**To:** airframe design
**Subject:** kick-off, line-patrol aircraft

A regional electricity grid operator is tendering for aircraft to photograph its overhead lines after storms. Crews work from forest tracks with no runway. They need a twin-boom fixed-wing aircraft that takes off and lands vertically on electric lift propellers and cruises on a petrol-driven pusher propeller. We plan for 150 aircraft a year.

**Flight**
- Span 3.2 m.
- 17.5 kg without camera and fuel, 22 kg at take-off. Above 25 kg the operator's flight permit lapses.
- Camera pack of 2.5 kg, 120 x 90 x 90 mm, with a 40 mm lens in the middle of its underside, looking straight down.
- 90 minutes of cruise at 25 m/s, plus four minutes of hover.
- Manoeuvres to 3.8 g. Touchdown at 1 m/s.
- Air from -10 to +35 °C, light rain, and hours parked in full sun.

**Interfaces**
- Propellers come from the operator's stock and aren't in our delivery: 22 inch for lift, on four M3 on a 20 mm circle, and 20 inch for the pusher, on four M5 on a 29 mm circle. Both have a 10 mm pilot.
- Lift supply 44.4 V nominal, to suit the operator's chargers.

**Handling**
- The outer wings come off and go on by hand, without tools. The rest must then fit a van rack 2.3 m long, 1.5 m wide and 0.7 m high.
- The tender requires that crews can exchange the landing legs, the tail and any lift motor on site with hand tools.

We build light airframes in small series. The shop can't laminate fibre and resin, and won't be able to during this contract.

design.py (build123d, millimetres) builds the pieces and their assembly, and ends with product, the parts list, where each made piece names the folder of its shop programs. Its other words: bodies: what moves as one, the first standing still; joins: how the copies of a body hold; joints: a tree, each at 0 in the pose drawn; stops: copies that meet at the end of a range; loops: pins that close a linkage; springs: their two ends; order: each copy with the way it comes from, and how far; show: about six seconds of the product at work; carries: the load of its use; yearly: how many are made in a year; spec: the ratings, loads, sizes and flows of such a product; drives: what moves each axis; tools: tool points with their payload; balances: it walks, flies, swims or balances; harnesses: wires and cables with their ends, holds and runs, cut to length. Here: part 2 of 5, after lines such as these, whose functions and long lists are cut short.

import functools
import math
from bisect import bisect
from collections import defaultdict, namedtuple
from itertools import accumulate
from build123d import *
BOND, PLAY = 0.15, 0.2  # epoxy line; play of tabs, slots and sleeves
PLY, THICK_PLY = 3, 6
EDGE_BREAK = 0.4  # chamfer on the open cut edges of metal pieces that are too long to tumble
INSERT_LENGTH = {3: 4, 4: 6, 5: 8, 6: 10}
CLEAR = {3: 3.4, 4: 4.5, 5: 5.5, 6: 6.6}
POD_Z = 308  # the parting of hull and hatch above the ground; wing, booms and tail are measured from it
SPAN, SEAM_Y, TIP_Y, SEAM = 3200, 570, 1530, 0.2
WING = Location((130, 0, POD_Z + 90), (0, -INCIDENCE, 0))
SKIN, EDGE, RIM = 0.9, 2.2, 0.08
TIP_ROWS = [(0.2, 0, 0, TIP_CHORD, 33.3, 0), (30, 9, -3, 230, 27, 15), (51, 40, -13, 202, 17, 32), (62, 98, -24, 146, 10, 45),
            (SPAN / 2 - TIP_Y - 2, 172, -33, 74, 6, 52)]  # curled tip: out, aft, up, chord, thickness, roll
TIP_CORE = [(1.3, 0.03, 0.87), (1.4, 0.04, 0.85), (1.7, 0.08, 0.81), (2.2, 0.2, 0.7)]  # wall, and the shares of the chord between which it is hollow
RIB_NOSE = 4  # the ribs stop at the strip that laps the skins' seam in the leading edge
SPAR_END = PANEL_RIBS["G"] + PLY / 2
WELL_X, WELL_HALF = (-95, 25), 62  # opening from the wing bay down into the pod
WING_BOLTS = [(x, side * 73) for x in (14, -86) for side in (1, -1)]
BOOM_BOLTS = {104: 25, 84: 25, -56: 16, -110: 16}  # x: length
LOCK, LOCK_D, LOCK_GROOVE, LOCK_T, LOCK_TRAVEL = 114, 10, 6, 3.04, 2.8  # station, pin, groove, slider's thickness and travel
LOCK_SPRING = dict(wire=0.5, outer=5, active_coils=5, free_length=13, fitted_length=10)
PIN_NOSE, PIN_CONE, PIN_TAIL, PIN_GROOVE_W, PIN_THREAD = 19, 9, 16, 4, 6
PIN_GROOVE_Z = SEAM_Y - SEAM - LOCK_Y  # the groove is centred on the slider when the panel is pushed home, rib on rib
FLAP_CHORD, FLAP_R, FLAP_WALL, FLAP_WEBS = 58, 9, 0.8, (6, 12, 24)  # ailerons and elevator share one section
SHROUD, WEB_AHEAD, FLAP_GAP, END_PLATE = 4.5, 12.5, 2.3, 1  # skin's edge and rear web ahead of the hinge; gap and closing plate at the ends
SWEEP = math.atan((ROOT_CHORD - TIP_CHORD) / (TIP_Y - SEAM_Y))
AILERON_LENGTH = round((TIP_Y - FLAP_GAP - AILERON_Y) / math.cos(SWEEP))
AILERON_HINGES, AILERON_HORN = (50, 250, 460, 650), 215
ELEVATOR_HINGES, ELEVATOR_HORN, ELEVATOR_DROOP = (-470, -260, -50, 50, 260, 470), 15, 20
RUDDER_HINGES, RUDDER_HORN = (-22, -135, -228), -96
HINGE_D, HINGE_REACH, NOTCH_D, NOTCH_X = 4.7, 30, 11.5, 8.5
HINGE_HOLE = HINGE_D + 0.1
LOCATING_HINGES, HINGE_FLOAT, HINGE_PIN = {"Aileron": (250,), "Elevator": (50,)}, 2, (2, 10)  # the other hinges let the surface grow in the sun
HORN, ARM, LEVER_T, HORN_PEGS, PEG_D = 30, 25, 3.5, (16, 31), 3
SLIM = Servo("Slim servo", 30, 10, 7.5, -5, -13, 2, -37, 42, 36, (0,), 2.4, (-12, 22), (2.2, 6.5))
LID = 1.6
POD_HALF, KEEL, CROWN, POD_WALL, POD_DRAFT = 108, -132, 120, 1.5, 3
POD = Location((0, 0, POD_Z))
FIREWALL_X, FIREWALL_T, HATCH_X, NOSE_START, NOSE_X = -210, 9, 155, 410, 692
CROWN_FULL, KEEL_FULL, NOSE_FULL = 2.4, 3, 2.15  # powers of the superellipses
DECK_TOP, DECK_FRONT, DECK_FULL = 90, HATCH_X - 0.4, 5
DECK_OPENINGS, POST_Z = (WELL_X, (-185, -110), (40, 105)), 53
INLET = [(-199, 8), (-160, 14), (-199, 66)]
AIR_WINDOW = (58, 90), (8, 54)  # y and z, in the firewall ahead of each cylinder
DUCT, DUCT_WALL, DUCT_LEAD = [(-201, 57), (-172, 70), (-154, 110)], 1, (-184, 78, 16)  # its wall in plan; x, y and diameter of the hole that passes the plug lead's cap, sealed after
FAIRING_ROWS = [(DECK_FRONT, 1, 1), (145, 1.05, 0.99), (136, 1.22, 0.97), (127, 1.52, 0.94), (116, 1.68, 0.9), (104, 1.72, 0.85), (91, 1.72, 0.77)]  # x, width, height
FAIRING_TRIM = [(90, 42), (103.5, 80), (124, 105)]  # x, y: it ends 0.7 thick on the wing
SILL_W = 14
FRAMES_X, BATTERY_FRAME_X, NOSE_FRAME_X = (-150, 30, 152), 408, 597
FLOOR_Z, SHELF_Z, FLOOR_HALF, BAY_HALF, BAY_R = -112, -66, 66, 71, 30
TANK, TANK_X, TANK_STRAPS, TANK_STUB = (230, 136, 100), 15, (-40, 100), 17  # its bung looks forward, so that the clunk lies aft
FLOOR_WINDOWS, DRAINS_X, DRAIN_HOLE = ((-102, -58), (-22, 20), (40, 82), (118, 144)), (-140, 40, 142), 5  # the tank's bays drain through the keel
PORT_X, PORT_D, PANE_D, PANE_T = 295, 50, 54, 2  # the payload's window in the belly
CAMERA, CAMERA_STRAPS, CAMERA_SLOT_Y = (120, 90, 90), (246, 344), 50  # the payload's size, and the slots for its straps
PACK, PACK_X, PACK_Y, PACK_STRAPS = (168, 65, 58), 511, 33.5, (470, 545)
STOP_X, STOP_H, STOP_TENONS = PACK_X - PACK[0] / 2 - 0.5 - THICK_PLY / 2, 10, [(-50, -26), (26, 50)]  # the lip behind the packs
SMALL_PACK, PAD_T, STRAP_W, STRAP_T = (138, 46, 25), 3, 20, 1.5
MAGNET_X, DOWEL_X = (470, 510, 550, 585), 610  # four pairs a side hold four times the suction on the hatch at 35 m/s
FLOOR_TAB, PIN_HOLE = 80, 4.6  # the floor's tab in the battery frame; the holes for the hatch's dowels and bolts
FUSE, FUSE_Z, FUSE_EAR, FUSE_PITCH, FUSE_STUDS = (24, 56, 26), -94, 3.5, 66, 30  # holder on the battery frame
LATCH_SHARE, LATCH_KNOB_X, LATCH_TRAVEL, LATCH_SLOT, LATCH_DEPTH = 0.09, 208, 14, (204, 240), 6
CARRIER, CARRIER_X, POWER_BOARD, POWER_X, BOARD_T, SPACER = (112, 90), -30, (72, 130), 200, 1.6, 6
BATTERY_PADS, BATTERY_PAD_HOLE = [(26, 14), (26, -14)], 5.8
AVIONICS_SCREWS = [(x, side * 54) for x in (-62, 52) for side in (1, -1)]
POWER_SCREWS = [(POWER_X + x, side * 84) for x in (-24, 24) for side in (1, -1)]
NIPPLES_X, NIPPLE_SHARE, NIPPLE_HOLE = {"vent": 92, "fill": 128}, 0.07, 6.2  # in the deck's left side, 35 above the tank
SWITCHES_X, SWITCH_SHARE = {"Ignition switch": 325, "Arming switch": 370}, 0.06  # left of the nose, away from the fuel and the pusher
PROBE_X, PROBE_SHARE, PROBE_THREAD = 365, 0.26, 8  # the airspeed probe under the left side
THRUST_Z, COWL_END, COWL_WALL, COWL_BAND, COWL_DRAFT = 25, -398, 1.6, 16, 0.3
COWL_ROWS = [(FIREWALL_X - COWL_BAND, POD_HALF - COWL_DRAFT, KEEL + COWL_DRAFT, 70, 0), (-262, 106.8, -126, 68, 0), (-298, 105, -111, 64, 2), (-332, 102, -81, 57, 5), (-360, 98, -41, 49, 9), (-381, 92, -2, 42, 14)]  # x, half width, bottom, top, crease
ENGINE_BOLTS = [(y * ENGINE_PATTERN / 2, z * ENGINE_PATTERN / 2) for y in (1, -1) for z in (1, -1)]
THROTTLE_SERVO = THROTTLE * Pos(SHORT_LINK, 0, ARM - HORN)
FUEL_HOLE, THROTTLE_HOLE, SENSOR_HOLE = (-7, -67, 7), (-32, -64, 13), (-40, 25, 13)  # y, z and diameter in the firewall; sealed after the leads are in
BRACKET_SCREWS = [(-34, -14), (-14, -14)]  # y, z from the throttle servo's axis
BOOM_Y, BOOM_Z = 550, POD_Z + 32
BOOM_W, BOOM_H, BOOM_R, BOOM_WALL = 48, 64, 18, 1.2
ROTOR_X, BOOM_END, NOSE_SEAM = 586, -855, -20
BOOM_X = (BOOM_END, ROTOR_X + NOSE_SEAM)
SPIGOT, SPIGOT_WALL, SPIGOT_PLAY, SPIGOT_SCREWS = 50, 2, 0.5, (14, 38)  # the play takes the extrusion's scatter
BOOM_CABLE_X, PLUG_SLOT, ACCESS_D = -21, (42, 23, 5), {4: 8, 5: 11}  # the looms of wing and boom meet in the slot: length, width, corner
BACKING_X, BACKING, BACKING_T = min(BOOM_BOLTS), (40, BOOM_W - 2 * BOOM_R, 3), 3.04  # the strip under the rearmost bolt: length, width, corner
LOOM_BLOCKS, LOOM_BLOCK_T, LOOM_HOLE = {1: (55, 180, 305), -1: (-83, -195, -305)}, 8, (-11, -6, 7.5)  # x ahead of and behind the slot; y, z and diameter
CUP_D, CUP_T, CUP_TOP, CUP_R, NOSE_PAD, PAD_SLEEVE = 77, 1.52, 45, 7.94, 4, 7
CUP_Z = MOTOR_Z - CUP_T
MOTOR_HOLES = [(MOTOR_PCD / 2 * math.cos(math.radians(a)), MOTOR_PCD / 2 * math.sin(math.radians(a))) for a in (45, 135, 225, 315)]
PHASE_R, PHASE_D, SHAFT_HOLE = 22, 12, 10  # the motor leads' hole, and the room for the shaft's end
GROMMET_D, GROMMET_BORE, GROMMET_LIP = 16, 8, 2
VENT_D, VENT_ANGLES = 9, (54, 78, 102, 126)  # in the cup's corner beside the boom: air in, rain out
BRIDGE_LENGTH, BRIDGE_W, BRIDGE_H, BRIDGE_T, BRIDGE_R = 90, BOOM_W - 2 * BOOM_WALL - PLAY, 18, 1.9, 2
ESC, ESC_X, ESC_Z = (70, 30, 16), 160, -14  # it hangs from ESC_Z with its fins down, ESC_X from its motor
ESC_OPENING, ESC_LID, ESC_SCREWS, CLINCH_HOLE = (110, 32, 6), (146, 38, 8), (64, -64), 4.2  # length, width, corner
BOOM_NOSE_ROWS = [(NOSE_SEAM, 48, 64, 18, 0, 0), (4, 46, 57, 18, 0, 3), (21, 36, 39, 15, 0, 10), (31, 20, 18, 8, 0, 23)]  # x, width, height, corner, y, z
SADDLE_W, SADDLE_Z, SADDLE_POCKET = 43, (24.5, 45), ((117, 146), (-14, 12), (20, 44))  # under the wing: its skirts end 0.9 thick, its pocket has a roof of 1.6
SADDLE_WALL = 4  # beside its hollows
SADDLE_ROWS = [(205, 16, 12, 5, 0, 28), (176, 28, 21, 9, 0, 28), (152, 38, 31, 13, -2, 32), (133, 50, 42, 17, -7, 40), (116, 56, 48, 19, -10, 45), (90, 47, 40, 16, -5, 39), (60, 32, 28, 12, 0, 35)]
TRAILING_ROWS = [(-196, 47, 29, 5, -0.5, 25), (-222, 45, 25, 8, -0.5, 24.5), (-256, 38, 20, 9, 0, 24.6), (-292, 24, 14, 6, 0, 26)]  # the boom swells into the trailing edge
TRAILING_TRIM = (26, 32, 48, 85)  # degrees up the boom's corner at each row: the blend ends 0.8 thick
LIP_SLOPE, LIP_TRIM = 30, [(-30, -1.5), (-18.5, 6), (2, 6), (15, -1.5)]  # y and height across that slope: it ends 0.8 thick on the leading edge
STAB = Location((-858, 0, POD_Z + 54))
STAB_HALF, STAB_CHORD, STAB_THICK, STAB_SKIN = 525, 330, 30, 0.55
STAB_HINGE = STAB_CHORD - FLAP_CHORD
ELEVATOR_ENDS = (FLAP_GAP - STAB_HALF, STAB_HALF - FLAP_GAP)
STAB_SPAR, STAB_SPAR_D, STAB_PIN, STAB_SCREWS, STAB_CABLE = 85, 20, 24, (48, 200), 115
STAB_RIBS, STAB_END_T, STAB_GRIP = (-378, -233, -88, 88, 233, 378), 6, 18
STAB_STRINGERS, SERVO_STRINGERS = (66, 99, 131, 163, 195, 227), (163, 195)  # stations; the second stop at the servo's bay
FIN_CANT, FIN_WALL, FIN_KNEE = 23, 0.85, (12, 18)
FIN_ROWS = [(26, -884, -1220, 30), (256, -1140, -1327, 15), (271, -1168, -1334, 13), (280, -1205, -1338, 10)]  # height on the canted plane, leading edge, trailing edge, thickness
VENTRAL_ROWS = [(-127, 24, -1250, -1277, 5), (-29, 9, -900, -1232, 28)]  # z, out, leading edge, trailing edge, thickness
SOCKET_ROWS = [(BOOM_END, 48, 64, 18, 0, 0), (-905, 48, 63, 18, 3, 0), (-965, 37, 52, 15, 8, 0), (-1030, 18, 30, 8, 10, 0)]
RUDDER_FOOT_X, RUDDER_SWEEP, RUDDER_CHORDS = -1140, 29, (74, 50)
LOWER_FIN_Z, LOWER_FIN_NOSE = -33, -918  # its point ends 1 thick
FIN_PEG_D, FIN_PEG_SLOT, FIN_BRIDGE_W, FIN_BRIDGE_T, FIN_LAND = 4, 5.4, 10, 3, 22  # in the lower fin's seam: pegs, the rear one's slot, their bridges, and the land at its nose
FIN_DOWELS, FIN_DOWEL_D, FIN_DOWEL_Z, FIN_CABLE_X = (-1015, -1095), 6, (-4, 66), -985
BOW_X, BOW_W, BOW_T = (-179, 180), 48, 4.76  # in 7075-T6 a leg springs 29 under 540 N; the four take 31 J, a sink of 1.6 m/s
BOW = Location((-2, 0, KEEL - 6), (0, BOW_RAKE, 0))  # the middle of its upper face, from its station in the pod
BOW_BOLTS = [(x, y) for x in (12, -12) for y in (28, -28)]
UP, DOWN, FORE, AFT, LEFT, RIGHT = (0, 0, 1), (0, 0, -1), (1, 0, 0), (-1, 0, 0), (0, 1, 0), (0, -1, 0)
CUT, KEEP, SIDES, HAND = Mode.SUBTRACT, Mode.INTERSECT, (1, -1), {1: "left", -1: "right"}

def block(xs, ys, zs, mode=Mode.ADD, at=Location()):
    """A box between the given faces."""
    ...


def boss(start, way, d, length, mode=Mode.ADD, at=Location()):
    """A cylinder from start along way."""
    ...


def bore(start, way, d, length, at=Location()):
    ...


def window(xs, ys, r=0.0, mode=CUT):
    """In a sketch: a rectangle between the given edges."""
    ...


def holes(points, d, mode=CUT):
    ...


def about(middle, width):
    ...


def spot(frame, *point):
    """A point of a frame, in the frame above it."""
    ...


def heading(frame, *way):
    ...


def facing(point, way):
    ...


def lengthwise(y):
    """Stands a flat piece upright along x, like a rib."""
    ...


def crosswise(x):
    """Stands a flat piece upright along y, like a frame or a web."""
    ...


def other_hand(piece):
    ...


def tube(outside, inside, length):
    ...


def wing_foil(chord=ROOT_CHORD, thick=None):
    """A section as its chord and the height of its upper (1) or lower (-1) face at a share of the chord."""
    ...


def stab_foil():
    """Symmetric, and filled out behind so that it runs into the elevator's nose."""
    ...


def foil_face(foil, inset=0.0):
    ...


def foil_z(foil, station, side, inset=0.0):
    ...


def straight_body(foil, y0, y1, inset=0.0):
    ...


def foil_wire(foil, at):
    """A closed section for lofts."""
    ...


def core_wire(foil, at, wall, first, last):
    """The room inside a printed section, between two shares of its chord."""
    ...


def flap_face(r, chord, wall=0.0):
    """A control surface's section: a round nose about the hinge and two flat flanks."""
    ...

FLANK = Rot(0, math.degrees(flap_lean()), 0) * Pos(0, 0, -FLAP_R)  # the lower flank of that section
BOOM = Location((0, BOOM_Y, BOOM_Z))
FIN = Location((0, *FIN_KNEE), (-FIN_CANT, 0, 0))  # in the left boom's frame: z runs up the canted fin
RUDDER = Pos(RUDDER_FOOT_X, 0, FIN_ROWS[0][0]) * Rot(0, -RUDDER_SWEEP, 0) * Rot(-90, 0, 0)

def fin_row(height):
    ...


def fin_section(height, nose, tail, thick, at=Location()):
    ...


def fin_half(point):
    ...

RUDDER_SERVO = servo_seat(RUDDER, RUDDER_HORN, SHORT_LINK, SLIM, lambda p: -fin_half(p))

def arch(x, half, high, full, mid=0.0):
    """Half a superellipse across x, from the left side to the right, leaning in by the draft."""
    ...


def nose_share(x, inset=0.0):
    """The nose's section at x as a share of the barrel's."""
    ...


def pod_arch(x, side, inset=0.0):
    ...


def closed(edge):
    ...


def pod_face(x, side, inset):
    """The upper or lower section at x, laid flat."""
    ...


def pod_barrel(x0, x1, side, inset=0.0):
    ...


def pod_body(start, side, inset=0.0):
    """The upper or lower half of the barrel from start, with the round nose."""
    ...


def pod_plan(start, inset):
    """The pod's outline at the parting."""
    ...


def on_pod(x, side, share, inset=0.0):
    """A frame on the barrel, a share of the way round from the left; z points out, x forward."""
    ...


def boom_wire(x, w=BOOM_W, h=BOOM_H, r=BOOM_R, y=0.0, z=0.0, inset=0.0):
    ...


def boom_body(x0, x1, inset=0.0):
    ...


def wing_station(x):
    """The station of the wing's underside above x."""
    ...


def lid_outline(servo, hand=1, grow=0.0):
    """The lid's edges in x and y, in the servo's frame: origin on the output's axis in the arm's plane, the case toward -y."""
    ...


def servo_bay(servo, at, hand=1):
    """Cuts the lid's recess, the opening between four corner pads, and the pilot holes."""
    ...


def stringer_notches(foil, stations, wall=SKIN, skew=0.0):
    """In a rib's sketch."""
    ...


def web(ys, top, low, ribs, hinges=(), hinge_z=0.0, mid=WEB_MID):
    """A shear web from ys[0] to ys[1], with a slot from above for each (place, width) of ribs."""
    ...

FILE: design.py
def make_lock_spring():
    """The coil's envelope; it presses with 3.6 to 7 N"""
    return tube(LOCK_SPRING["outer"], LOCK_SPRING["outer"] - 2 * LOCK_SPRING["wire"], LOCK_SPRING["fitted_length"])


def lock_pin_profile():
    """(radius, z) from the nose to the tail; the shoulder at z = 0 bears on the root rib."""
    r, thread, (near, far) = LOCK_D / 2, PIN_THREAD / 2, about(PIN_GROOVE_Z, PIN_GROOVE_W)
    return [(2, PIN_NOSE), (r, PIN_NOSE - PIN_CONE), (r, far), (LOCK_GROOVE / 2, far), (LOCK_GROOVE / 2, near), (r, near), (r, 0), (thread, 0), (thread, 0.7 - PIN_TAIL), (thread - 0.7, -PIN_TAIL)]


def make_lock_pin():
    with BuildPart() as pin:
        with BuildSketch(Plane.XZ):
            Polygon((0, -PIN_TAIL), *lock_pin_profile()[::-1], (0, PIN_NOSE), align=None)
        revolve(axis=Axis.Z)
    return pin.part


@functools.cache
def make_wing_tip_left():
    """Hollow, with a spigot that is bonded between the skins."""
    rows = [(wing_foil(chord, thick), Location((-aft, TIP_Y + out, up), (-roll, 0, 0))) for out, aft, up, chord, thick, roll in TIP_ROWS]
    root, mouth = rows[0][0], Pos(0, SPAR_END, 0)
    with BuildPart() as tip:
        add(Solid.make_loft([foil_wire(*row) for row in rows]))
        add(Solid.extrude(Face(core_wire(root, mouth, SKIN + 0.35, 0.06, 0.68)), (0, TIP_Y + 1 - SPAR_END, 0)))
        add(Solid.make_loft([core_wire(*row, *core) for row, core in zip([(root, Pos(0, TIP_Y + 2, 0)), *rows[1:]], TIP_CORE)]), mode=CUT)
        add(Solid.extrude(Face(core_wire(root, mouth, 2.8, 0.07, 0.67)), (0, TIP_Y + 3 - SPAR_END, 0)), mode=CUT)
    return tip.part


def make_wing_tip_right():
    return other_hand(make_wing_tip_left())


def make_wing_fairing():
    """Carries the pod's crown onto the wing, and flares into its leading edge."""
    crown, wing = pod_arch(0, 1), POD.inverse() * WING
    first = next(k / 400 for k in range(200) if (crown @ (k / 400)).Z > DECK_TOP - 3)
    cap = [crown @ (first + (1 - 2 * first) * k / 10) for k in range(11)]
    sections = [closed(Edge.make_spline([(x, p.Y * wide, DECK_TOP + (p.Z - DECK_TOP) * high) for p in cap], parameters=list(range(11)))) for x, wide, high in FAIRING_ROWS]
    outside = Solid.make_loft(sections)
    with BuildPart() as room:
        add(Pos(0, 0, -2) * outside)
        block((HATCH_X - 2.4, 106), (-68, 68), (0, 2 * CROWN), KEEP)
    with BuildPart() as fairing:
        add(outside)
        block((0, 200), (-200, 200), (0, DECK_TOP + PLAY), CUT)
        add(wing * straight_body(wing_foil(), -200, 200, -BOND), mode=CUT)
        add(room.part, mode=CUT)
        with BuildSketch():
            with BuildLine():
                (back, _), _, (_, half) = FAIRING_TRIM
                Polyline(FAIRING_TRIM[0], (back, 0), (200, 0), (200, half), FAIRING_TRIM[-1])
                ThreePointArc(*FAIRING_TRIM)
            make_face()
            mirror(about=Plane.XZ)
        extrude(amount=2 * CROWN, mode=KEEP)
    return fairing.part


def skirt_wire(x, angle):
    """All that lies below that angle on both upper corners of the boom."""
    y, z = BOOM_W / 2 - BOOM_R, BOOM_H / 2 - BOOM_R
    out = Vector(2 * BOOM_R, 0).rotate(Axis.Z, angle)
    half = [(y, z), (y + out.X, z + out.Y), (BOOM_W, z + out.Y), (BOOM_W, 0)]
    return Wire.make_polygon([(x, side * across, up) for side in SIDES for across, up in half[::side]])


@functools.cache
def make_boom_saddle_left():
    """Seats the boom under the wing, and blends it into the leading and the trailing edge. It is hollow between the bolts."""
    wing, (length, width, r), seats = BOOM.inverse() * WING, PLUG_SLOT, sorted(BOOM_BOLTS)
    with BuildPart() as saddle:
        add(Solid.make_loft([boom_wire(*row) for row in SADDLE_ROWS]))
        add(Solid.make_loft([boom_wire(*row) for row in TRAILING_ROWS]))
        add(Solid.make_loft([skirt_wire(row[0], angle) for row, angle in zip(TRAILING_ROWS, TRAILING_TRIM)], ruled=True), mode=CUT)
        block((100, -200), about(0, SADDLE_W), SADDLE_Z)
        add(wing * straight_body(wing_foil(), BOOM_Y - 60, BOOM_Y + 60, -0.05), mode=CUT)
        block((-100, -400), (0, SPAN), (0, 50), CUT, wing)
        add(boom_body(-400, 300), mode=CUT)
        with BuildSketch(Plane(spot(wing, 0, BOOM_Y, 0), LEFT, heading(Rot(0, -LIP_SLOPE, 0), *FORE))):
            window((LIP_TRIM[0][0], LIP_TRIM[-1][0]), (LIP_TRIM[0][1], 12), mode=Mode.ADD)
            Polygon(*LIP_TRIM[::-1], align=None, mode=CUT)
        extrude(amount=4, both=True, mode=CUT)
        with BuildSketch(Plane.XY.offset(BOOM_H / 2 + 1)):  # locates the boom and lines its slot
            window(about(BOOM_CABLE_X, length - 0.3), about(0, width - 0.3), r, Mode.ADD)
        extrude(amount=-5)
        with BuildSketch():
            holes([(x, 0) for x in BOOM_BOLTS], CLEAR[5], Mode.ADD)
            window(about(BOOM_CABLE_X, length - 2.8), about(0, width - 2.8), r - 1.2, Mode.ADD)
            for xs in ((-192, seats[0] - 12), (seats[0] + 12, seats[1] - 12), (BOOM_CABLE_X + length / 2 + 6, seats[2] - 12)):
                window(xs, about(0, SADDLE_W - 2 * SADDLE_WALL), 6, Mode.ADD)
        extrude(amount=55, mode=CUT)
        block(*SADDLE_POCKET, CUT)
    return saddle.part


def make_boom_saddle_right():
    return other_hand(make_boom_saddle_left())


# ---------------------------------------------------------------- control surfaces

def flap_section():
    with BuildSketch() as room:
        add(flap_face(FLAP_R, FLAP_CHORD, FLAP_WALL))
        for station in FLAP_WEBS:
            window(about(-station, FLAP_WALL), (-20, 20))
    with BuildSketch() as section:
        add(flap_face(FLAP_R, FLAP_CHORD))
        add(room.sketch, mode=CUT)
    return section.sketch


def flap(y0, y1, hinges, horn, mitre=0.0):
    with BuildPart() as part:
        extrude(lengthwise(y1 + 20) * flap_section(), amount=y1 - y0 + 40)
        block((-100, 100), (0, -50), (-20, 20), CUT, Location((0, y0 + END_PLATE, 0), (0, 0, mitre)))
        block((-100, 100), (0, 50), (-20, 20), CUT, Location((0, y1 - END_PLATE, 0), (0, 0, mitre)))
        for y in hinges:
            bore((NOTCH_X, y, FLAP_R), DOWN, NOTCH_D, 2 * FLAP_R)
            bore((0, y, 0), AFT, HINGE_HOLE, HINGE_REACH)
        for station in HORN_PEGS:
            bore((-station, horn, -1), UP, PEG_D + 0.1, 3, FLANK)
    return part.part


@functools.cache
def make_aileron_left():
    return flap(0, AILERON_LENGTH, AILERON_HINGES, AILERON_HORN, math.degrees(SWEEP))


def make_aileron_right():
    return other_hand(make_aileron_left())


def make_elevator():
    return flap(*ELEVATOR_ENDS, ELEVATOR_HINGES, ELEVATOR_HORN)


def make_end_plate():
    """Closes the cells of an aileron or the elevator."""
    with BuildPart() as plate:
        extrude(flap_face(FLAP_R, FLAP_CHORD), amount=END_PLATE / 2, both=True)
    return plate.part


def make_floating_fork():
    """A hinge point whose tongue can slide along the pin; a drop of epoxy at each end keeps the pin in"""
    pin, width = HINGE_PIN
    with BuildPart() as fork:
        boss((2, 0, 0), FORE, HINGE_D, HINGE_REACH - 2)
        boss((0, -width / 2, 0), LEFT, 6.4, width)
        with BuildSketch():
            Polygon((0, -width / 2), (4, -width / 2), (7, -2), (7, 2), (4, width / 2), (0, width / 2), align=None)
        extrude(amount=2.5, both=True)
        block((-4, 3.5), about(0, 2 + 2 * HINGE_FLOAT), (-4, 4), CUT)
        bore((0, -width / 2, 0), LEFT, pin + 0.1, width)
    return fork.part


def make_floating_tongue():
    with BuildPart() as tongue:
        boss((-4, 0, 0), AFT, HINGE_D, HINGE_REACH - 4)
        boss((0, -1, 0), LEFT, 6, 2)
        block((0, -5), (-1, 1), (-2, 2))
        bore((0, -1, 0), LEFT, HINGE_PIN[0] + PLAY, 2)
    return tongue.part


def horn_blade():
    with BuildSketch(Plane.XZ) as blade:
        Polygon((-8, -4), (-30, -4), (-3, -HORN - 3), (4, 1.5 - HORN), align=None)
        with Locations((0, -HORN)):
            Circle(4.5)
        holes([(0, -HORN)], 3.1)
    return blade.sketch


def make_control_horn():
    """Bonded to the lower flank; its two pegs cross the cells and are bonded to the upper flank"""
    with BuildPart() as horn:
        extrude(horn_blade(), amount=LEVER_T / 2, both=True)
        block((-5, -36), (-9, 9), (-1.6, 0), at=FLANK)
        block((10, -50), (-10, 10), (0, 20), CUT, FLANK)
        for station in HORN_PEGS:
            boss((-station, 0, 0), UP, PEG_D, 2 * FLAP_R, at=FLANK)
        block((10, -50), (-10, 10), (FLAP_WALL + BOND, -20), CUT, Rot(180, 0, 0) * FLANK)
    return horn.part


def rudder_size(y):
    """Nose radius and chord at a place along the hinge; the fin's tip lies toward -y."""
    foot, head = (fin_half(spot(RUDDER, 0, along, 0)) for along in (0, -260))
    return foot + (head - foot) * y / -260, RUDDER_CHORDS[0] + (RUDDER_CHORDS[1] - RUDDER_CHORDS[0]) * (15 - y) / 340


def rudder_body(wall=0.0):
    return Solid.make_loft([lengthwise(y) * flap_face(*rudder_size(y), wall).outer_wire() for y in (15, -325)], ruled=True)


@functools.cache
def make_rudder_left():
    fin, foot, head = RUDDER.inverse(), FIN_ROWS[0][0] + 5, FIN_ROWS[-1][0]
    with BuildPart() as room:
        add(rudder_body(FIN_WALL))
        block((-1500, -1000), (-50, 50), (foot - 1, head - 3), KEEP, fin)
        for y in (*RUDDER_HINGES, RUDDER_HORN):
            block((20, -HINGE_REACH - 2), about(y, 10), (-20, 20), CUT)
    with BuildPart() as rudder:
        add(rudder_body())
        block((-1500, -1000), (-50, 50), (foot, head), KEEP, fin)
        add(room.part, mode=CUT)
        for y in RUDDER_HINGES:
            block((20, -4), about(y, 6), (-20, 20), CUT)
            bore((0, y, 0), AFT, HINGE_HOLE, HINGE_REACH + 0.5)
        extrude(Pos(0, RUDDER_HORN, 0) * horn_blade(), amount=LEVER_T / 2, both=True)
    return rudder.part


def make_rudder_right():
    return other_hand(make_rudder_left())


# ---------------------------------------------------------------- tail

def stab_rib_outline():
    with BuildSketch() as outline:
        add(foil_face(stab_foil(), STAB_SKIN + BOND))
        window((0, -RIB_NOSE), (-50, 50))
        window((WEB_AHEAD + PLY / 2 - STAB_HINGE, -400), (-50, 50))
        holes([(-STAB_SPAR, 0)], STAB_SPAR_D + PLAY)
    return outline.sketch


def make_stabiliser_rib():
    with BuildPart() as rib:
        with BuildSketch():
            add(stab_rib_outline())
            stringer_notches(stab_foil(), STAB_STRINGERS, STAB_SKIN)
            window((-24, 4 - STAB_STRINGERS[0]), (-6, 6), 5)
            for front, back in zip(STAB_STRINGERS[1:], (*STAB_STRINGERS[2:], STAB_HINGE - WEB_AHEAD - PLY)):
                window((-front - 4, 4 - back), about(0, 2 * round(foil_z(stab_foil(), back, 1) - 5)), 4)
        extrude(amount=PLY / 2, both=True)
    return rib.part


def make_stabiliser_end():
    with BuildPart() as rib:
        with BuildSketch():
            add(stab_rib_outline())
            for xs, height in (((-14, -38), 10), ((-100, -142), 21), ((-146, -190), 18), ((-210, -252), 13)):
                window(xs, about(0, height), 4)
            holes([(-station, 0) for station in STAB_SCREWS], 5)
        extrude(amount=STAB_END_T / 2, both=True)
    return rib.part


def make_stabiliser_web():
    half = foil_z(stab_foil(), STAB_HINGE - WEB_AHEAD + PLY / 2, 1, STAB_SKIN + BOND)
    return web((-STAB_HALF, STAB_HALF), (half, half), (-half, -half), (), ELEVATOR_HINGES)


def spigot(x, way):
    """Plugs into a boom whose end lies at x. Thin ribs on its top and sides fill the play; a tight bore shaves them."""
    add(boom_body(x, x + way * (SPIGOT - 3), BOOM_WALL + SPIGOT_PLAY))
    add(Solid.make_loft([boom_wire(x + way * (SPIGOT - back), inset=BOOM_WALL + SPIGOT_PLAY + 1 - back / 3) for back in (3, 0)], ruled=True))
    r = 0.8
    side, top = BOOM_W / 2 - BOOM_WALL - r, BOOM_H / 2 - BOOM_WALL - r
    for y, z in ((side, 11), (side, -11), (4, top)):
        for hand in SIDES:
            boss((x, hand * y, z), (way, 0, 0), 2 * r, SPIGOT - 8)
            add(Solid.make_cone(r, r - SPIGOT_PLAY - 0.1, 4, Plane((x + way * (SPIGOT - 8), hand * y, z), z_dir=(way, 0, 0))))


def spigot_inserts(x, way):
    """A rail in the spigot's floor, with a lead-in and two insert holes; its underside is drawn against the boom's wall."""
    floor = BOOM_WALL - BOOM_H / 2
    corners = ((4, 0), (SPIGOT - 7, 0), (SPIGOT - 3, 1), (SPIGOT - 3, 8), (4, 8))
    add(Solid.extrude(Face(Wire.make_polygon([(x + way * along, -5, floor + up) for along, up in corners])), (0, 10, 0)))
    for along in SPIGOT_SCREWS:
        bore((x + way * along, 0, floor), UP, 5, 8)


SPIGOT_BORE = BOOM_WALL + SPIGOT_PLAY + SPIGOT_WALL


@functools.cache
def tail_post():
    rows = [fin_section(z, nose, tail, thick, Pos(0, out, 0)) for z, out, nose, tail, thick in VENTRAL_ROWS]
    rows += [fin_section(0, BOOM_END - 12, -1211, 33, Location((0, *FIN_KNEE), (-FIN_CANT / 3, 0, 0))), fin_section(*FIN_ROWS[0], FIN)]
    z, out, *low = [a + (b - a) * 0.15 for a, b in zip(*VENTRAL_ROWS)]
    stab, top = BOOM.inverse() * STAB, FIN_ROWS[0][0]
    with BuildPart() as room:
        add(Solid.make_loft([core_wire(*row, FIN_WALL + 0.1, first, 0.95) for row, first in zip((fin_section(z, *low, Pos(0, out, 0)), *rows[1:]), (0.2, 0.07, 0.025, 0.025))], ruled=True))
        block((-1400, -800), (-60, 60), (top - 1.2, top + 20), CUT, FIN)
        add(Solid.make_loft([boom_wire(*row, inset=SPIGOT_BORE) for row in SOCKET_ROWS[:3]], ruled=True))
        add(Solid.extrude(Face(core_wire(stab_foil(), stab * Pos(0, STAB_HALF + 1.5, 0), 1.1, 0.045, 0.94)), (0, BOOM_Y + FIN_KNEE[0] - STAB_HALF - 1.5, 0)))
        for station, d in ((STAB_SPAR, STAB_SPAR_D + 3.5), *((station, 10) for station in STAB_SCREWS)):
            bore((-station, STAB_HALF, 0), LEFT, d, 70, stab)
        for x in FIN_DOWELS:
            block(about(x, 8.6), (-40, 40), (FIN_DOWEL_Z[0] - 3, top), CUT, FIN)
        for xs in (*(about(x, FIN_BRIDGE_W) for x in FIN_DOWELS), (LOWER_FIN_NOSE, LOWER_FIN_NOSE - FIN_LAND)):
            block(xs, (-40, 40), about(LOWER_FIN_Z, 2 * FIN_BRIDGE_T), CUT)
    with BuildPart() as root:
        add(Solid.make_loft([foil_wire(*row) for row in rows], ruled=True))
        add(Solid.make_loft([boom_wire(*row) for row in SOCKET_ROWS]))
        add(stab * straight_body(stab_foil(), STAB_HALF, BOOM_Y + FIN_KNEE[0] + 1))
        spigot(BOOM_END, 1)
        add(room.part, mode=CUT)
        add(boom_body(BOOM_END, BOOM_END + SPIGOT, SPIGOT_BORE), mode=CUT)
        spigot_inserts(BOOM_END, 1)
        bore((-STAB_SPAR, STAB_HALF, 0), LEFT, STAB_SPAR_D + PLAY, STAB_PIN + 1, stab)
        bore((-STAB_CABLE, STAB_HALF, 0), LEFT, 15, 6, stab)
        for station in STAB_SCREWS:
            bore((-station, STAB_HALF, 0), LEFT, CLEAR[4], STAB_GRIP, stab)
            bore((-station, STAB_HALF + STAB_GRIP, 0), LEFT, 7.6, 60, stab)
        for x in FIN_DOWELS:
            bore((x, 0, FIN_DOWEL_Z[0]), UP, FIN_DOWEL_D + PLAY, 40, FIN)
        bore((FIN_CABLE_X, 0, top), DOWN, 14, 4, FIN)
    return root.part


FIN_PEGS = [(x, VENTRAL_ROWS[1][1]) for x in FIN_DOWELS]


def make_fin_root_left():
    """A hole locates the lower fin's front peg; the rear one lies in a slot, which takes the scatter of both prints."""
    with BuildPart() as root:
        add(tail_post())
        split(bisect_by=Plane.XY.offset(LOWER_FIN_Z), keep=Keep.TOP)
        with BuildSketch(Plane.XY.offset(LOWER_FIN_Z)):
            holes(FIN_PEGS[:1], FIN_PEG_D + PLAY, Mode.ADD)
            with Locations(FIN_PEGS[1]):
                SlotOverall(FIN_PEG_SLOT, FIN_PEG_D + PLAY)
        extrude(amount=FIN_BRIDGE_T, mode=CUT)
    return root.part


def make_lower_fin_left():
    """Bonded under the fin root, on two pegs."""
    with BuildPart() as fin:
        add(tail_post())
        split(bisect_by=Plane.XY.offset(LOWER_FIN_Z), keep=Keep.BOTTOM)
        split(bisect_by=Plane.YZ.offset(LOWER_FIN_NOSE), keep=Keep.BOTTOM)
        for peg in FIN_PEGS:
            boss((*peg, LOWER_FIN_Z), UP, FIN_PEG_D, FIN_BRIDGE_T)
    return fin.part


def make_lower_fin_right():
    return other_hand(make_lower_fin_left())


def make_fin_root_right():
    return other_hand(make_fin_root_left())


@functools.cache
def make_fin_left():
    """Hollow, with a cove for the rudder's nose and the servo's bay in its inner face."""
    foot = FIN_ROWS[0][0]
    with BuildPart() as room:
        add(Solid.make_loft([core_wire(*fin_section(*fin_row(h)), FIN_WALL + 0.05, 0.02, 0.8) for h in (foot + 1.2, FIN_ROWS[1][0] - 1)], ruled=True))
        block((11.8, -100), (100, -400), (-30, 30), CUT, RUDDER)
        for y in RUDDER_HINGES:
            bore((0, y, 0), FORE, HINGE_HOLE + 2.4, HINGE_REACH + 2, RUDDER)
        block(*lid_outline(SLIM, -1, 2), (-20, 0), CUT, RUDDER_SERVO)
        for x in FIN_DOWELS:
            block(about(x, 1.2), (-30, 30), (foot, FIN_DOWEL_Z[1] - 8), CUT)
            bore((x, 0, foot), UP, FIN_DOWEL_D + 3, FIN_DOWEL_Z[1] + 3 - foot)
        block((-1090, -1190), (-30, 30), about(185, 1.2), CUT)
    with BuildPart() as fin:
        add(Solid.make_loft([foil_wire(*fin_section(*row)) for row in FIN_ROWS], ruled=True))
        block((6.4, -150), (100, -400), (-30, 30), CUT, RUDDER)
        add(RUDDER * Solid.make_cone(*(rudder_size(y)[0] + 0.8 for y in (15, -325)), 340, Plane((0, 15, 0), AFT, RIGHT)), mode=CUT)
        add(room.part, mode=CUT)
        servo_bay(SLIM, RUDDER_SERVO, -1)
        for y in RUDDER_HINGES:
            bore((0, y, 0), FORE, HINGE_HOLE, HINGE_REACH + 0.5, RUDDER)
        for x in FIN_DOWELS:
            bore((x, 0, FIN_DOWEL_Z[1] + 1), DOWN, FIN_DOWEL_D + PLAY, 60)
        bore((FIN_CABLE_X, 0, foot), UP, 14, 4)
    return fin.part


def make_fin_right():
    return other_hand(make_fin_left())


# ---------------------------------------------------------------- booms

def key_holes():
    """(x, y, diameter): the key's ways through the underside to the wing's bolts and the rear motor's screws."""
    return [*((x, 0, ACCESS_D[5]) for x in BOOM_BOLTS), *((x - ROTOR_X, y, ACCESS_D[4]) for x, y in MOTOR_HOLES)]


def boom_crown(y):
    """Half the section's height at y."""
    return BOOM_H / 2 - BOOM_R + math.sqrt(BOOM_R ** 2 - max(abs(y) + BOOM_R - BOOM_W / 2, 0) ** 2)


def boom_holes():
    """(x, y, top 1 or bottom -1, diameter): the wing's bolts, the key holes, the screws of nose and tail, and the lids' nuts."""
    return [*((x, 0, 1, CLEAR[5]) for x in BOOM_BOLTS), *((x, y, -1, d) for x, y, d in key_holes()),
            *((x + way * along, 0, -1, CLEAR[4]) for x, way in zip(BOOM_X, SIDES) for along in SPIGOT_SCREWS),
            *((end * (ROTOR_X - ESC_X) + x, 0, -1, CLINCH_HOLE) for end in SIDES for x in ESC_SCREWS)]


def plug_slot():
    with BuildSketch() as plan:
        with Locations((BOOM_CABLE_X, 0)):
            RectangleRounded(*PLUG_SLOT)
    return plan.sketch


def controller_openings():
    with BuildSketch() as plan:
        with Locations((ROTOR_X - ESC_X, 0), (ESC_X - ROTOR_X, 0)):
            RectangleRounded(*ESC_OPENING)
    return plan.sketch

def make_controller_lid():
    """Carries a speed controller under the boom, with its fins in the rotor's wash"""
    with BuildPart() as lid:
        with BuildSketch():
            RectangleRounded(*ESC_LID)
        extrude(amount=-BOOM_H)
        add(boom_body(-100, 100), mode=CUT)
        block(about(0, ESC[0] + 6), about(0, ESC_OPENING[1] - 1), (-BOOM_H, ESC_Z - ESC[2] + 2))
        add(boom_body(-100, 100, -LID), mode=KEEP)
        block(about(0, ESC[0] + 0.6), about(0, ESC_OPENING[1] - 1), (ESC_Z - ESC[2], 0), CUT)
        with BuildSketch():
            RectangleRounded(ESC[0] - 8, ESC[1] - 8, 4)
            holes([(x, 0) for x in ESC_SCREWS], CLEAR[3], Mode.ADD)
        extrude(amount=-BOOM_H, mode=CUT)
    return lid.part


def cup_body(inset=0.0):
    with BuildPart() as body:
        boss((0, 0, CUP_TOP), DOWN, CUP_D - 2 * inset, CUP_TOP - CUP_Z - inset)
        fillet(body.edges().sort_by(Axis.Z)[0], CUP_R - inset)
    return body.part


def motor_seat_holes(leads=GROMMET_D + 1):
    """(point, diameter): four M4 on PCD 32, the leads and the shaft's end."""
    return [*((point, CLEAR[4]) for point in MOTOR_HOLES), ((-PHASE_R, 0), leads), ((0, 0), SHAFT_HOLE)]


def cup_vents():
    """Frames on the outside of the cup's corner, z pointing out."""
    return [Rot(0, 0, side * angle) * Location((CUP_D / 2 - CUP_R, 0, CUP_Z + CUP_R), (0, 135, 0)) * Pos(0, 0, CUP_R) for side in SIDES for angle in VENT_ANGLES]


def make_boom():
    seat = cup_body()
    with BuildPart() as boom:
        extrude(crosswise(BOOM_END) * boom_section(), amount=BOOM_X[1] - BOOM_END, dir=FORE)
        with Locations((ROTOR_X, 0), (-ROTOR_X, 0)):
            add(seat, mode=CUT)
        extrude(controller_openings(), amount=-BOOM_H, mode=CUT)
        extrude(plug_slot(), amount=BOOM_H, mode=CUT)
        for x, y, side, d in boom_holes():
            bore((x, y, 0), (0, 0, side), d, BOOM_H)
        underside = [edge for edge in boom.edges().filter_by_position(Axis.Z, -BOOM_H, -BOOM_H / 3) if abs((edge @ 0.5).Z + boom_crown((edge @ 0.5).Y)) < 0.01]
        chamfer([edge for edge in underside for x, y, d in key_holes() if abs(math.dist(tuple(edge @ 0.5)[:2], (x, y)) - d / 2) < 0.01], EDGE_BREAK)
    return boom.part


def boom_section():
    outer, inner = (crosswise(0).inverse() * boom_wire(0, inset=wall) for wall in (0, BOOM_WALL))
    return Face(outer, [inner])


def make_backing_strip():
    """Bonded inside the boom's crown: it spreads the tail's pull on the rearmost bolt along the thin wall"""
    with BuildPart() as strip:
        with BuildSketch():
            RectangleRounded(*BACKING)
            holes([(0, 0)], CLEAR[5])
        extrude(amount=-BACKING_T)
    return strip.part


def make_loom_block():
    """Clipped on the loom by its slit and drawn into the boom with it; it keeps the leads off the wall and the bolts"""
    y, z, d = LOOM_HOLE
    squeezed = BOOM_WALL - 0.2
    with BuildPart() as part:
        with BuildSketch():
            RectangleRounded(BOOM_W - 2 * squeezed, BOOM_H - 2 * squeezed, BOOM_R - squeezed)
            holes([(y, z)], d)
            window((y, -BOOM_W), about(z, 4))
            window((-13, 13), (9, 23), 6)
            window((1, 15), (-21, 1), 6)
        extrude(amount=LOOM_BLOCK_T / 2, both=True)
    return part.part


def make_motor_cup():
    """The lift motor sits sunk in it; its fan draws air in by the vents and throws it out above the rim."""
    outside, inside = cup_body(), cup_body(CUP_T)
    with BuildPart() as cup:
        add(outside)
        add(inside, mode=CUT)
        for point, d in motor_seat_holes(PHASE_D):
            bore((*point, CUP_Z), UP, d, CUP_T)
        for at in cup_vents():
            bore((0, 0, 1), DOWN, VENT_D, CUP_R, at)
    return cup.part


def make_boom_nose():
    """Closes the boom and backs the front motor, whose screws clamp through metal sleeves."""
    seat = cup_body()
    with BuildPart() as room:
        add(Solid.make_loft([boom_wire(*row, inset=SPIGOT_BORE) for row in BOOM_NOSE_ROWS[:3]], ruled=True))
        split(bisect_by=Plane.XY.offset(CUP_Z - NOSE_PAD), keep=Keep.BOTTOM)
        add(boom_body(NOSE_SEAM - SPIGOT, NOSE_SEAM, SPIGOT_BORE))
    with BuildPart() as nose:
        add(Solid.make_loft([boom_wire(*row) for row in BOOM_NOSE_ROWS]))
        spigot(NOSE_SEAM, -1)
        add(room.part, mode=CUT)
        spigot_inserts(NOSE_SEAM, -1)
        add(seat, mode=CUT)
        for point, d in motor_seat_holes():
            bore((*point, CUP_Z), DOWN, d, 18 if d > GROMMET_D else 50)
        for point in MOTOR_HOLES:
            bore((*point, CUP_Z), DOWN, PAD_SLEEVE + 0.1, NOSE_PAD)
            bore((*point, CUP_Z - NOSE_PAD), DOWN, 9.6, 50)
    return nose.part


def make_motor_bridge():
    """Bonded between the boom's walls: it backs the rear motor and closes the section under the cup"""
    with BuildPart() as bridge:
        with BuildSketch(Plane.YZ):
            window(about(0, BRIDGE_W), (0, -2 * BRIDGE_H), BRIDGE_R + BRIDGE_T, Mode.ADD)
            window(about(0, BRIDGE_W - 2 * BRIDGE_T), (-BRIDGE_T, -3 * BRIDGE_H), BRIDGE_R)
            window(about(0, BOOM_W), (-BRIDGE_H, -3 * BRIDGE_H))
        extrude(amount=BRIDGE_LENGTH / 2, both=True)
        for point, d in motor_seat_holes():
            bore((*point, 0), DOWN, d, BRIDGE_T)
    return bridge.part


# ---------------------------------------------------------------- pod

SWITCHES = {name: on_pod(x, -1, SWITCH_SHARE) for name, x in SWITCHES_X.items()}
PROBE = on_pod(PROBE_X, -1, PROBE_SHARE)


def hull_holes():
    """(frame with z pointing out, diameter): the landing bows' bolts, the drains, the switches and the airspeed probe."""
    return [*((Pos(bow, 0, 0) * BOW * facing((x, y, 4), DOWN), 6) for bow in BOW_X for x, y in BOW_BOLTS), *((facing((x, 0, KEEL), DOWN), DRAIN_HOLE) for x in DRAINS_X),
            *((at, 6.3) for at in SWITCHES.values()), (PROBE, PROBE_THREAD + PLAY)]


def make_hull():
    with BuildPart() as hull:
        add(pod_body(FIREWALL_X, -1))
        block((-300, 800), (-200, 200), (-BOND, 10), CUT)
        add(pod_body(FIREWALL_X - 1, -1, POD_WALL), mode=CUT)
        for at, d in hull_holes():
            bore((0, 0, 1), DOWN, d, 10, at)
        bore((PORT_X, 0, KEEL - 1), UP, PORT_D, 6)
    return hull.part


LATCH = on_pod(0, 1, LATCH_SHARE, POD_WALL)


def latch_slot():
    with BuildSketch(Plane.XZ) as slot:
        window(LATCH_SLOT, about(round(spot(LATCH, 0, 0, POD_WALL / 2).Z, 1), 5.5), 2.5, Mode.ADD)
    return slot.sketch


def make_hatch():
    with BuildPart() as hatch:
        add(pod_body(HATCH_X + 0.4, 1))
        block((-300, 800), (-200, 200), (PLAY, -10), CUT)
        add(pod_body(HATCH_X - 1, 1, POD_WALL), mode=CUT)
        extrude(latch_slot(), amount=POD_HALF, both=True, mode=CUT)
    return hatch.part


def rim_points(*xs):
    """The middle of the sill at each x, on both sides."""
    return [(x, side * round((POD_HALF - 9) * nose_share(x, 9))) for x in xs for side in SIDES]


def make_sill():
    """The longeron round the hull's rim, with bars and ears for the trays and a shelf in the nose"""
    with BuildPart() as sill:
        with BuildSketch(mode=Mode.PRIVATE) as opening:
            add(pod_plan(FIREWALL_X, POD_WALL + SILL_W))
            window((NOSE_FRAME_X, NOSE_X), (-POD_HALF, POD_HALF))
            for x in {x for x, _ in AVIONICS_SCREWS}:
                window(about(x, 18), (-POD_HALF, POD_HALF))
            for x, y in POWER_SCREWS:
                window(about(x, 20), (y * 0.9, y * 1.4), 5)
        with BuildSketch():
            add(pod_plan(FIREWALL_X + FIREWALL_T, POD_WALL + 0.45))
            window((NOSE_X - 4, NOSE_X), (-POD_HALF, POD_HALF))
            add(opening.sketch, mode=CUT)
            holes(AVIONICS_SCREWS + POWER_SCREWS, 2.1)
            holes(rim_points(*MAGNET_X), 6.1)
            holes(rim_points(DOWEL_X), 4.1)
        extrude(amount=-THICK_PLY)
    return sill.part


def make_hatch_rim():
    with BuildPart() as rim:
        with BuildSketch():
            add(pod_plan(HATCH_X + 0.5, POD_WALL + 0.3))
            window((NOSE_X - 4, NOSE_X), (-POD_HALF, POD_HALF))
            add(pod_plan(0, POD_WALL + SILL_W), mode=CUT)
            holes(rim_points(*MAGNET_X), 6.1)
            holes(rim_points(DOWEL_X), PIN_HOLE)
        extrude(amount=PLY)
    return rim.part


def latch_points():
    point = spot(LATCH, 0, 0, -LATCH_DEPTH)
    return [(side * point.Y, point.Z) for side in SIDES]


def make_hatch_former():
    with BuildPart() as former:
        with BuildSketch():
            add(pod_face(0, 1, POD_WALL + BOND))
            add(pod_face(0, 1, POD_WALL + SILL_W), mode=CUT)
            window((-POD_HALF, POD_HALF), (-1, PLY))
            holes(latch_points(), PIN_HOLE)
        extrude(amount=PLY / 2, both=True)
    return former.part


def frame_outline(floor, r):
    with BuildSketch() as outline:
        add(pod_face(0, -1, POD_WALL + BOND))
        window((-POD_HALF, POD_HALF), (-THICK_PLY, 1))
        window((-BAY_HALF, BAY_HALF), (floor - PLY, 100), r)
        for side in SIDES:
            window(about(side * 87, 14), (-20, -58), 6)
    return outline.sketch


def make_pod_frame():
    with BuildPart() as frame:
        extrude(frame_outline(FLOOR_Z, BAY_R), amount=PLY / 2, both=True)
    return frame.part


def make_battery_frame():
    """Carries the shelf, the floor's front end and, on two inserts, the main fuse, which comes off to let the tank out."""
    with BuildPart() as frame:
        with BuildSketch():
            add(frame_outline(SHELF_Z, 3))
            window(about(0, FLOOR_TAB + 2 * PLAY), (FLOOR_Z - PLY, FLOOR_Z + PLY / 2))
            holes([(y, FUSE_Z) for y in about(0, FUSE_PITCH)], 5.1)
        extrude(amount=THICK_PLY / 2, both=True)
    return frame.part


def make_nose_frame():
    """The packs' end stop; the shelf's tongue lies in its notch."""
    with BuildPart() as frame:
        with BuildSketch():
            add(pod_face(NOSE_FRAME_X + PLY / 2, -1, POD_WALL + 0.1))
            window((-POD_HALF, POD_HALF), (-THICK_PLY, 1))
            window(about(0, 40 + PLAY), (SHELF_Z - PLY, 1))
        extrude(amount=PLY / 2, both=True)
    return frame.part


def make_firewall():
    with BuildPart() as wall:
        with BuildSketch():
            add(pod_face(0, -1, POD_WALL + BOND))
            add(crosswise(0).inverse() * Face(closed(arch(0, POD_HALF - POD_WALL - BOND, CROWN - POD_WALL - BOND, DECK_FULL - 0.4))))
            window((-POD_HALF, POD_HALF), (spot(WING, -wing_station(FIREWALL_X), 0, -EDGE / 2 - POD_WALL - 0.1).Z - POD_Z, CROWN))
            holes([(y, THRUST_Z + z) for y, z in ENGINE_BOLTS], CLEAR[6])
            for side in SIDES:
                window([side * y for y in AIR_WINDOW[0]], AIR_WINDOW[1], 8)  # cooling air and the ignition leads
            for y, z, d in (FUEL_HOLE, THROTTLE_HOLE, SENSOR_HOLE):
                holes([(y, z)], d)
            holes([tuple(spot(THROTTLE_SERVO, 0, y, z))[1:] for y, z in BRACKET_SCREWS], 2.1)
        extrude(amount=FIREWALL_T)
    return wall.part


def make_floor():
    with BuildPart() as floor:
        with BuildSketch():
            window((FIREWALL_X + FIREWALL_T, BATTERY_FRAME_X - THICK_PLY / 2), (-FLOOR_HALF, FLOOR_HALF), 2, Mode.ADD)
            window(about(BATTERY_FRAME_X, THICK_PLY), about(0, FLOOR_TAB), mode=Mode.ADD)
            for side in SIDES:
                for x in FRAMES_X:
                    window(about(x, PLY + PLAY), (side * (BAY_HALF - BAY_R), side * POD_HALF))
                for x in TANK_STRAPS:
                    window(about(x, STRAP_W + 2), (side * (TANK[1] / 2 - BAY_R), side * POD_HALF))
                for x in CAMERA_STRAPS:
                    window(about(x, STRAP_W + 2), about(side * CAMERA_SLOT_Y, 5), 2)
            for xs in FLOOR_WINDOWS:
                window(xs, (-26, 26), 12)
            holes([(PORT_X, 0)], PANE_D + 1)
        extrude(amount=-PLY)
    return floor.part


def make_camera_well():
    """Bonded between belly and floor; the pane lies on its ledge"""
    with BuildPart() as well:
        boss((0, 0, FLOOR_Z - PLY), DOWN, PANE_D + 3, 20)
        boss((0, 0, FLOOR_Z - PLY), DOWN, PANE_D + 10, 1.2)
        add(pod_barrel(-50, 50, -1, POD_WALL + 0.05), mode=KEEP)
        bore((0, 0, KEEL), UP, PORT_D - 2, 20)
        bore((0, 0, KEEL + 4), UP, PANE_D + 0.4, 20)
    return well.part


def make_camera_pane():
    return tube(PANE_D, 0, PANE_T)


def make_battery_stop():
    """Stands in the shelf on two tenons."""
    with BuildPart() as stop:
        with BuildSketch():
            window((10 - FLOOR_HALF, FLOOR_HALF - 10), (0, STOP_H), mode=Mode.ADD)
            for ys in STOP_TENONS:
                window(ys, (0, -PLY), mode=Mode.ADD)
        extrude(amount=THICK_PLY / 2, both=True)
    return stop.part


def make_battery_shelf():
    with BuildPart() as shelf:
        with BuildSketch():
            window((BATTERY_FRAME_X - THICK_PLY / 2, NOSE_FRAME_X - PLY / 2), (-FLOOR_HALF, FLOOR_HALF), 2, Mode.ADD)
            window(about(NOSE_FRAME_X, PLY + 2), (-20, 20), mode=Mode.ADD)
            for side in SIDES:
                window(about(PACK_X, 120), about(side * PACK_Y, 28), 10)
            for left, right in STOP_TENONS:
                window(about(STOP_X, THICK_PLY + PLAY), (left - PLAY / 2, right + PLAY / 2))
        extrude(amount=-PLY)
    return shelf.part


def make_battery_pad():
    """Keeps the avionics battery off the lift packs"""
    with BuildPart() as pad:
        with BuildSketch():
            RectangleRounded(*SMALL_PACK[:2], 4)
        extrude(amount=PAD_T)
    return pad.part


def board_holes(size, x=0.0):
    return [(x + a * (size[0] / 2 - 5), b * (size[1] / 2 - 5)) for a in SIDES for b in SIDES]


def make_avionics_tray():
    with BuildPart() as tray:
        with BuildSketch():
            window((WELL_X[0], 115), (-WELL_HALF, WELL_HALF), 6, Mode.ADD)
            window(about(CARRIER_X, 66), (-26, 26), 10)
            holes(board_holes(CARRIER, CARRIER_X) + AVIONICS_SCREWS, CLEAR[3])
        extrude(amount=PLY)
    return tray.part


def make_power_tray():
    with BuildPart() as tray:
        with BuildSketch():
            window(about(POWER_X, 80), (-91, 91), 6, Mode.ADD)
            window(about(POWER_X, 44), (-48, 48), 10)
            holes(board_holes(POWER_BOARD, POWER_X) + POWER_SCREWS, CLEAR[3])
        extrude(amount=PLY)
    return tray.part


def bare_board(size):
    with BuildPart() as board:
        with BuildSketch():
            RectangleRounded(*size, 3)
            holes(board_holes(size), 3.2)
        extrude(amount=BOARD_T)
    return board.part


def make_carrier_board():
    return bare_board(CARRIER)


def make_power_board():
    plain = bare_board(POWER_BOARD)
    with BuildPart() as board:
        add(plain)
        with Locations(*BATTERY_PADS):
            Hole(BATTERY_PAD_HOLE / 2)
    return board.part


@functools.cache
def deck_body(inset=0.0, past=0.0):
    """Full at the firewall and round at the hatch; its top is the wing's seat."""
    wing = POD.inverse() * WING
    ends = [closed(arch(x, POD_HALF - inset, CROWN - inset, full)) for x, full in ((DECK_FRONT, CROWN_FULL), (FIREWALL_X, DECK_FULL))]
    with BuildPart() as body:
        add(Solid.make_loft(ends, ruled=True))
        if past:
            add([Solid.extrude(Face(end), (way * past, 0, 0)) for end, way in zip(ends, SIDES)])
        add(wing * straight_body(wing_foil(), -150, 150, -inset - 0.03), mode=CUT)
        block((-20, -500), (-150, 150), (-EDGE / 2 - inset - 0.03, 100), CUT, wing)
        block((100, 300), (-150, 150), (DECK_TOP - inset, 200), CUT)
        if not inset:
            fillet([edge for edge in body.edges() if edge.center().Z > POST_Z and (abs(edge.center().Y) > WELL_HALF or edge.center().Z > DECK_TOP - 0.1)
                    and FIREWALL_X + 0.5 < edge.center().X < DECK_FRONT - 0.5], POD_WALL)
    return body.part


def deck_openings():
    with BuildSketch() as plan:
        for xs in DECK_OPENINGS:
            window(xs, (-WELL_HALF, WELL_HALF), 10, Mode.ADD)
        holes(WING_BOLTS, 8, Mode.ADD)
    return plan.sketch


def air_inlet():
    with BuildSketch(Plane.XZ) as inlet:
        Polygon(*INLET, align=None)
        fillet(inlet.vertices(), 3.3)
    return inlet.sketch


def on_deck(x, share):
    """A frame on the deck's side, a share of the way round from the left; z points out."""
    front, back = (arch(end, POD_HALF, CROWN, full) for end, full in ((DECK_FRONT, CROWN_FULL), (FIREWALL_X, DECK_FULL)))
    aft, along = back @ share - front @ share, (DECK_FRONT - x) / (DECK_FRONT - FIREWALL_X)
    return facing(front @ share + aft * along, aft.cross((front % share) * (1 - along) + (back % share) * along))


NIPPLES = {name: on_deck(x, NIPPLE_SHARE) for name, x in NIPPLES_X.items()}


def make_deck():
    """The pod's back under the wing, with the engine's air inlets."""
    outside, inside = deck_body(), deck_body(POD_WALL, 1)
    with BuildPart() as deck:
        add(outside)
        add(inside, mode=CUT)
        extrude(deck_openings(), amount=CROWN, mode=CUT)
        extrude(air_inlet(), amount=POD_HALF, both=True, mode=CUT)
        for at in NIPPLES.values():
            bore((0, 0, 1), DOWN, NIPPLE_HOLE, 4, at)
    return deck.part


@functools.cache
def make_air_duct_left():
    """Leads the air from the deck's inlet through the firewall onto a cylinder, and keeps the tank's bay apart from the engine"""
    room, floor = deck_body(POD_WALL + 0.05), AIR_WINDOW[1][0] - 2
    with BuildPart() as duct:
        for grow, mode in ((DUCT_WALL, Mode.ADD), (0, CUT)):
            with BuildSketch(Plane.XY.offset(floor - grow)):
                wall = Edge.make_three_point_arc(*DUCT)
                with Locations(wall.arc_center):
                    Circle(wall.radius + grow)
                if grow:
                    window((FIREWALL_X, DUCT[0][0] + 1.2), (DUCT[0][1] - 7, POD_HALF), mode=Mode.ADD)
            extrude(amount=CROWN, mode=mode)
        block((DUCT[0][0], 0), (0, POD_HALF), (0, CROWN), KEEP)
        add(room, mode=KEEP)
        bore((*DUCT_LEAD[:2], floor), DOWN, DUCT_LEAD[2], DUCT_WALL)
    return duct.part


def make_air_duct_right():
    return other_hand(make_air_duct_left())


def make_deck_bulkhead():
    """Takes the bolts of the hatch's latches"""
    with BuildPart() as bulkhead:
        with BuildSketch():
            add(pod_face(0, 1, POD_WALL + 0.05))
            window((-POD_HALF, POD_HALF), (DECK_TOP - POD_WALL - 0.1, CROWN))
            window((-78, 78), (-30, 70), 24)
            holes(latch_points(), PIN_HOLE)
        extrude(amount=-PLY)
    return bulkhead.part


@functools.cache
def make_wing_mount_left():
    """Takes two of the wing's bolts down into the sill: the front one pulls 620 N at 3.8 g"""
    room = deck_body(POD_WALL + 0.05)
    with BuildPart() as mount:
        for x, y in WING_BOLTS[::2]:
            boss((x, y, POST_Z), UP, 16, 30)
            with BuildSketch(Plane.YZ.offset(x)):
                Polygon((y, DECK_TOP), (y, POST_Z), (y + 6, POST_Z), (y + 17, 0), (POD_HALF, 0), (POD_HALF, DECK_TOP), align=None)
            extrude(amount=4.5, both=True)
        rail = (WING_BOLTS[0][0] + 40, WING_BOLTS[-1][0] - 14)
        block(rail, (POD_HALF - POD_WALL - SILL_W, POD_HALF), (0, 4))
        block(rail, (POD_HALF - 6, POD_HALF), (0, 22))
        add(room, mode=KEEP)
        for x, y in WING_BOLTS[::2]:
            bore((x, y, POST_Z), UP, 7, INSERT_LENGTH[6])
            bore((x, y, POST_Z), UP, 6.4, 30)
    return mount.part


def make_wing_mount_right():
    return other_hand(make_wing_mount_left())


def cowl_wire(x, half, keel, top, crease, inset=0.0, steep=1.0):
    """Round belly, leaning cheeks, tight shoulders and a flat top."""
    belly = arch(x, half - inset, keel + inset * steep - crease, KEEL_FULL, crease)
    shoulder = half - inset - 0.08 * (top - crease)
    face = Face(Wire.make_polygon([belly @ 1, (x, -shoulder, top - inset), (x, shoulder, top - inset), belly @ 0]))
    hood = face.fillet_2d(8 - inset, face.vertices().sort_by(Axis.Z)[-2:]).edges().sort_by(Axis.Z)[1:]
    return Wire([belly, *hood])


def steepness(rows):
    """How much thicker than the wall a rising bottom is, measured upright at each row."""
    return [1, *(math.hypot(1, (b[2] - a[2]) / (b[0] - a[0]) * 1.25) for a, b in zip(rows, rows[1:]))]


def cowl_sections(inset=0.0):
    """From the rim at the firewall to the rear wall."""
    rows = [list(row) for row in COWL_ROWS]
    rows[-1][0] += inset
    return [cowl_wire(FIREWALL_X - PLAY, *rows[0][1:], inset - COWL_DRAFT), *(cowl_wire(*row, inset, s) for row, s in zip(rows, steepness(COWL_ROWS)))]


def plain_cowl(inset=0.0):
    """Without scoop, bulge and outlets."""
    rim, *wires = cowl_sections(inset)
    return Solid.make_loft(wires).fuse(Solid.make_loft([wires[0], rim], ruled=True))
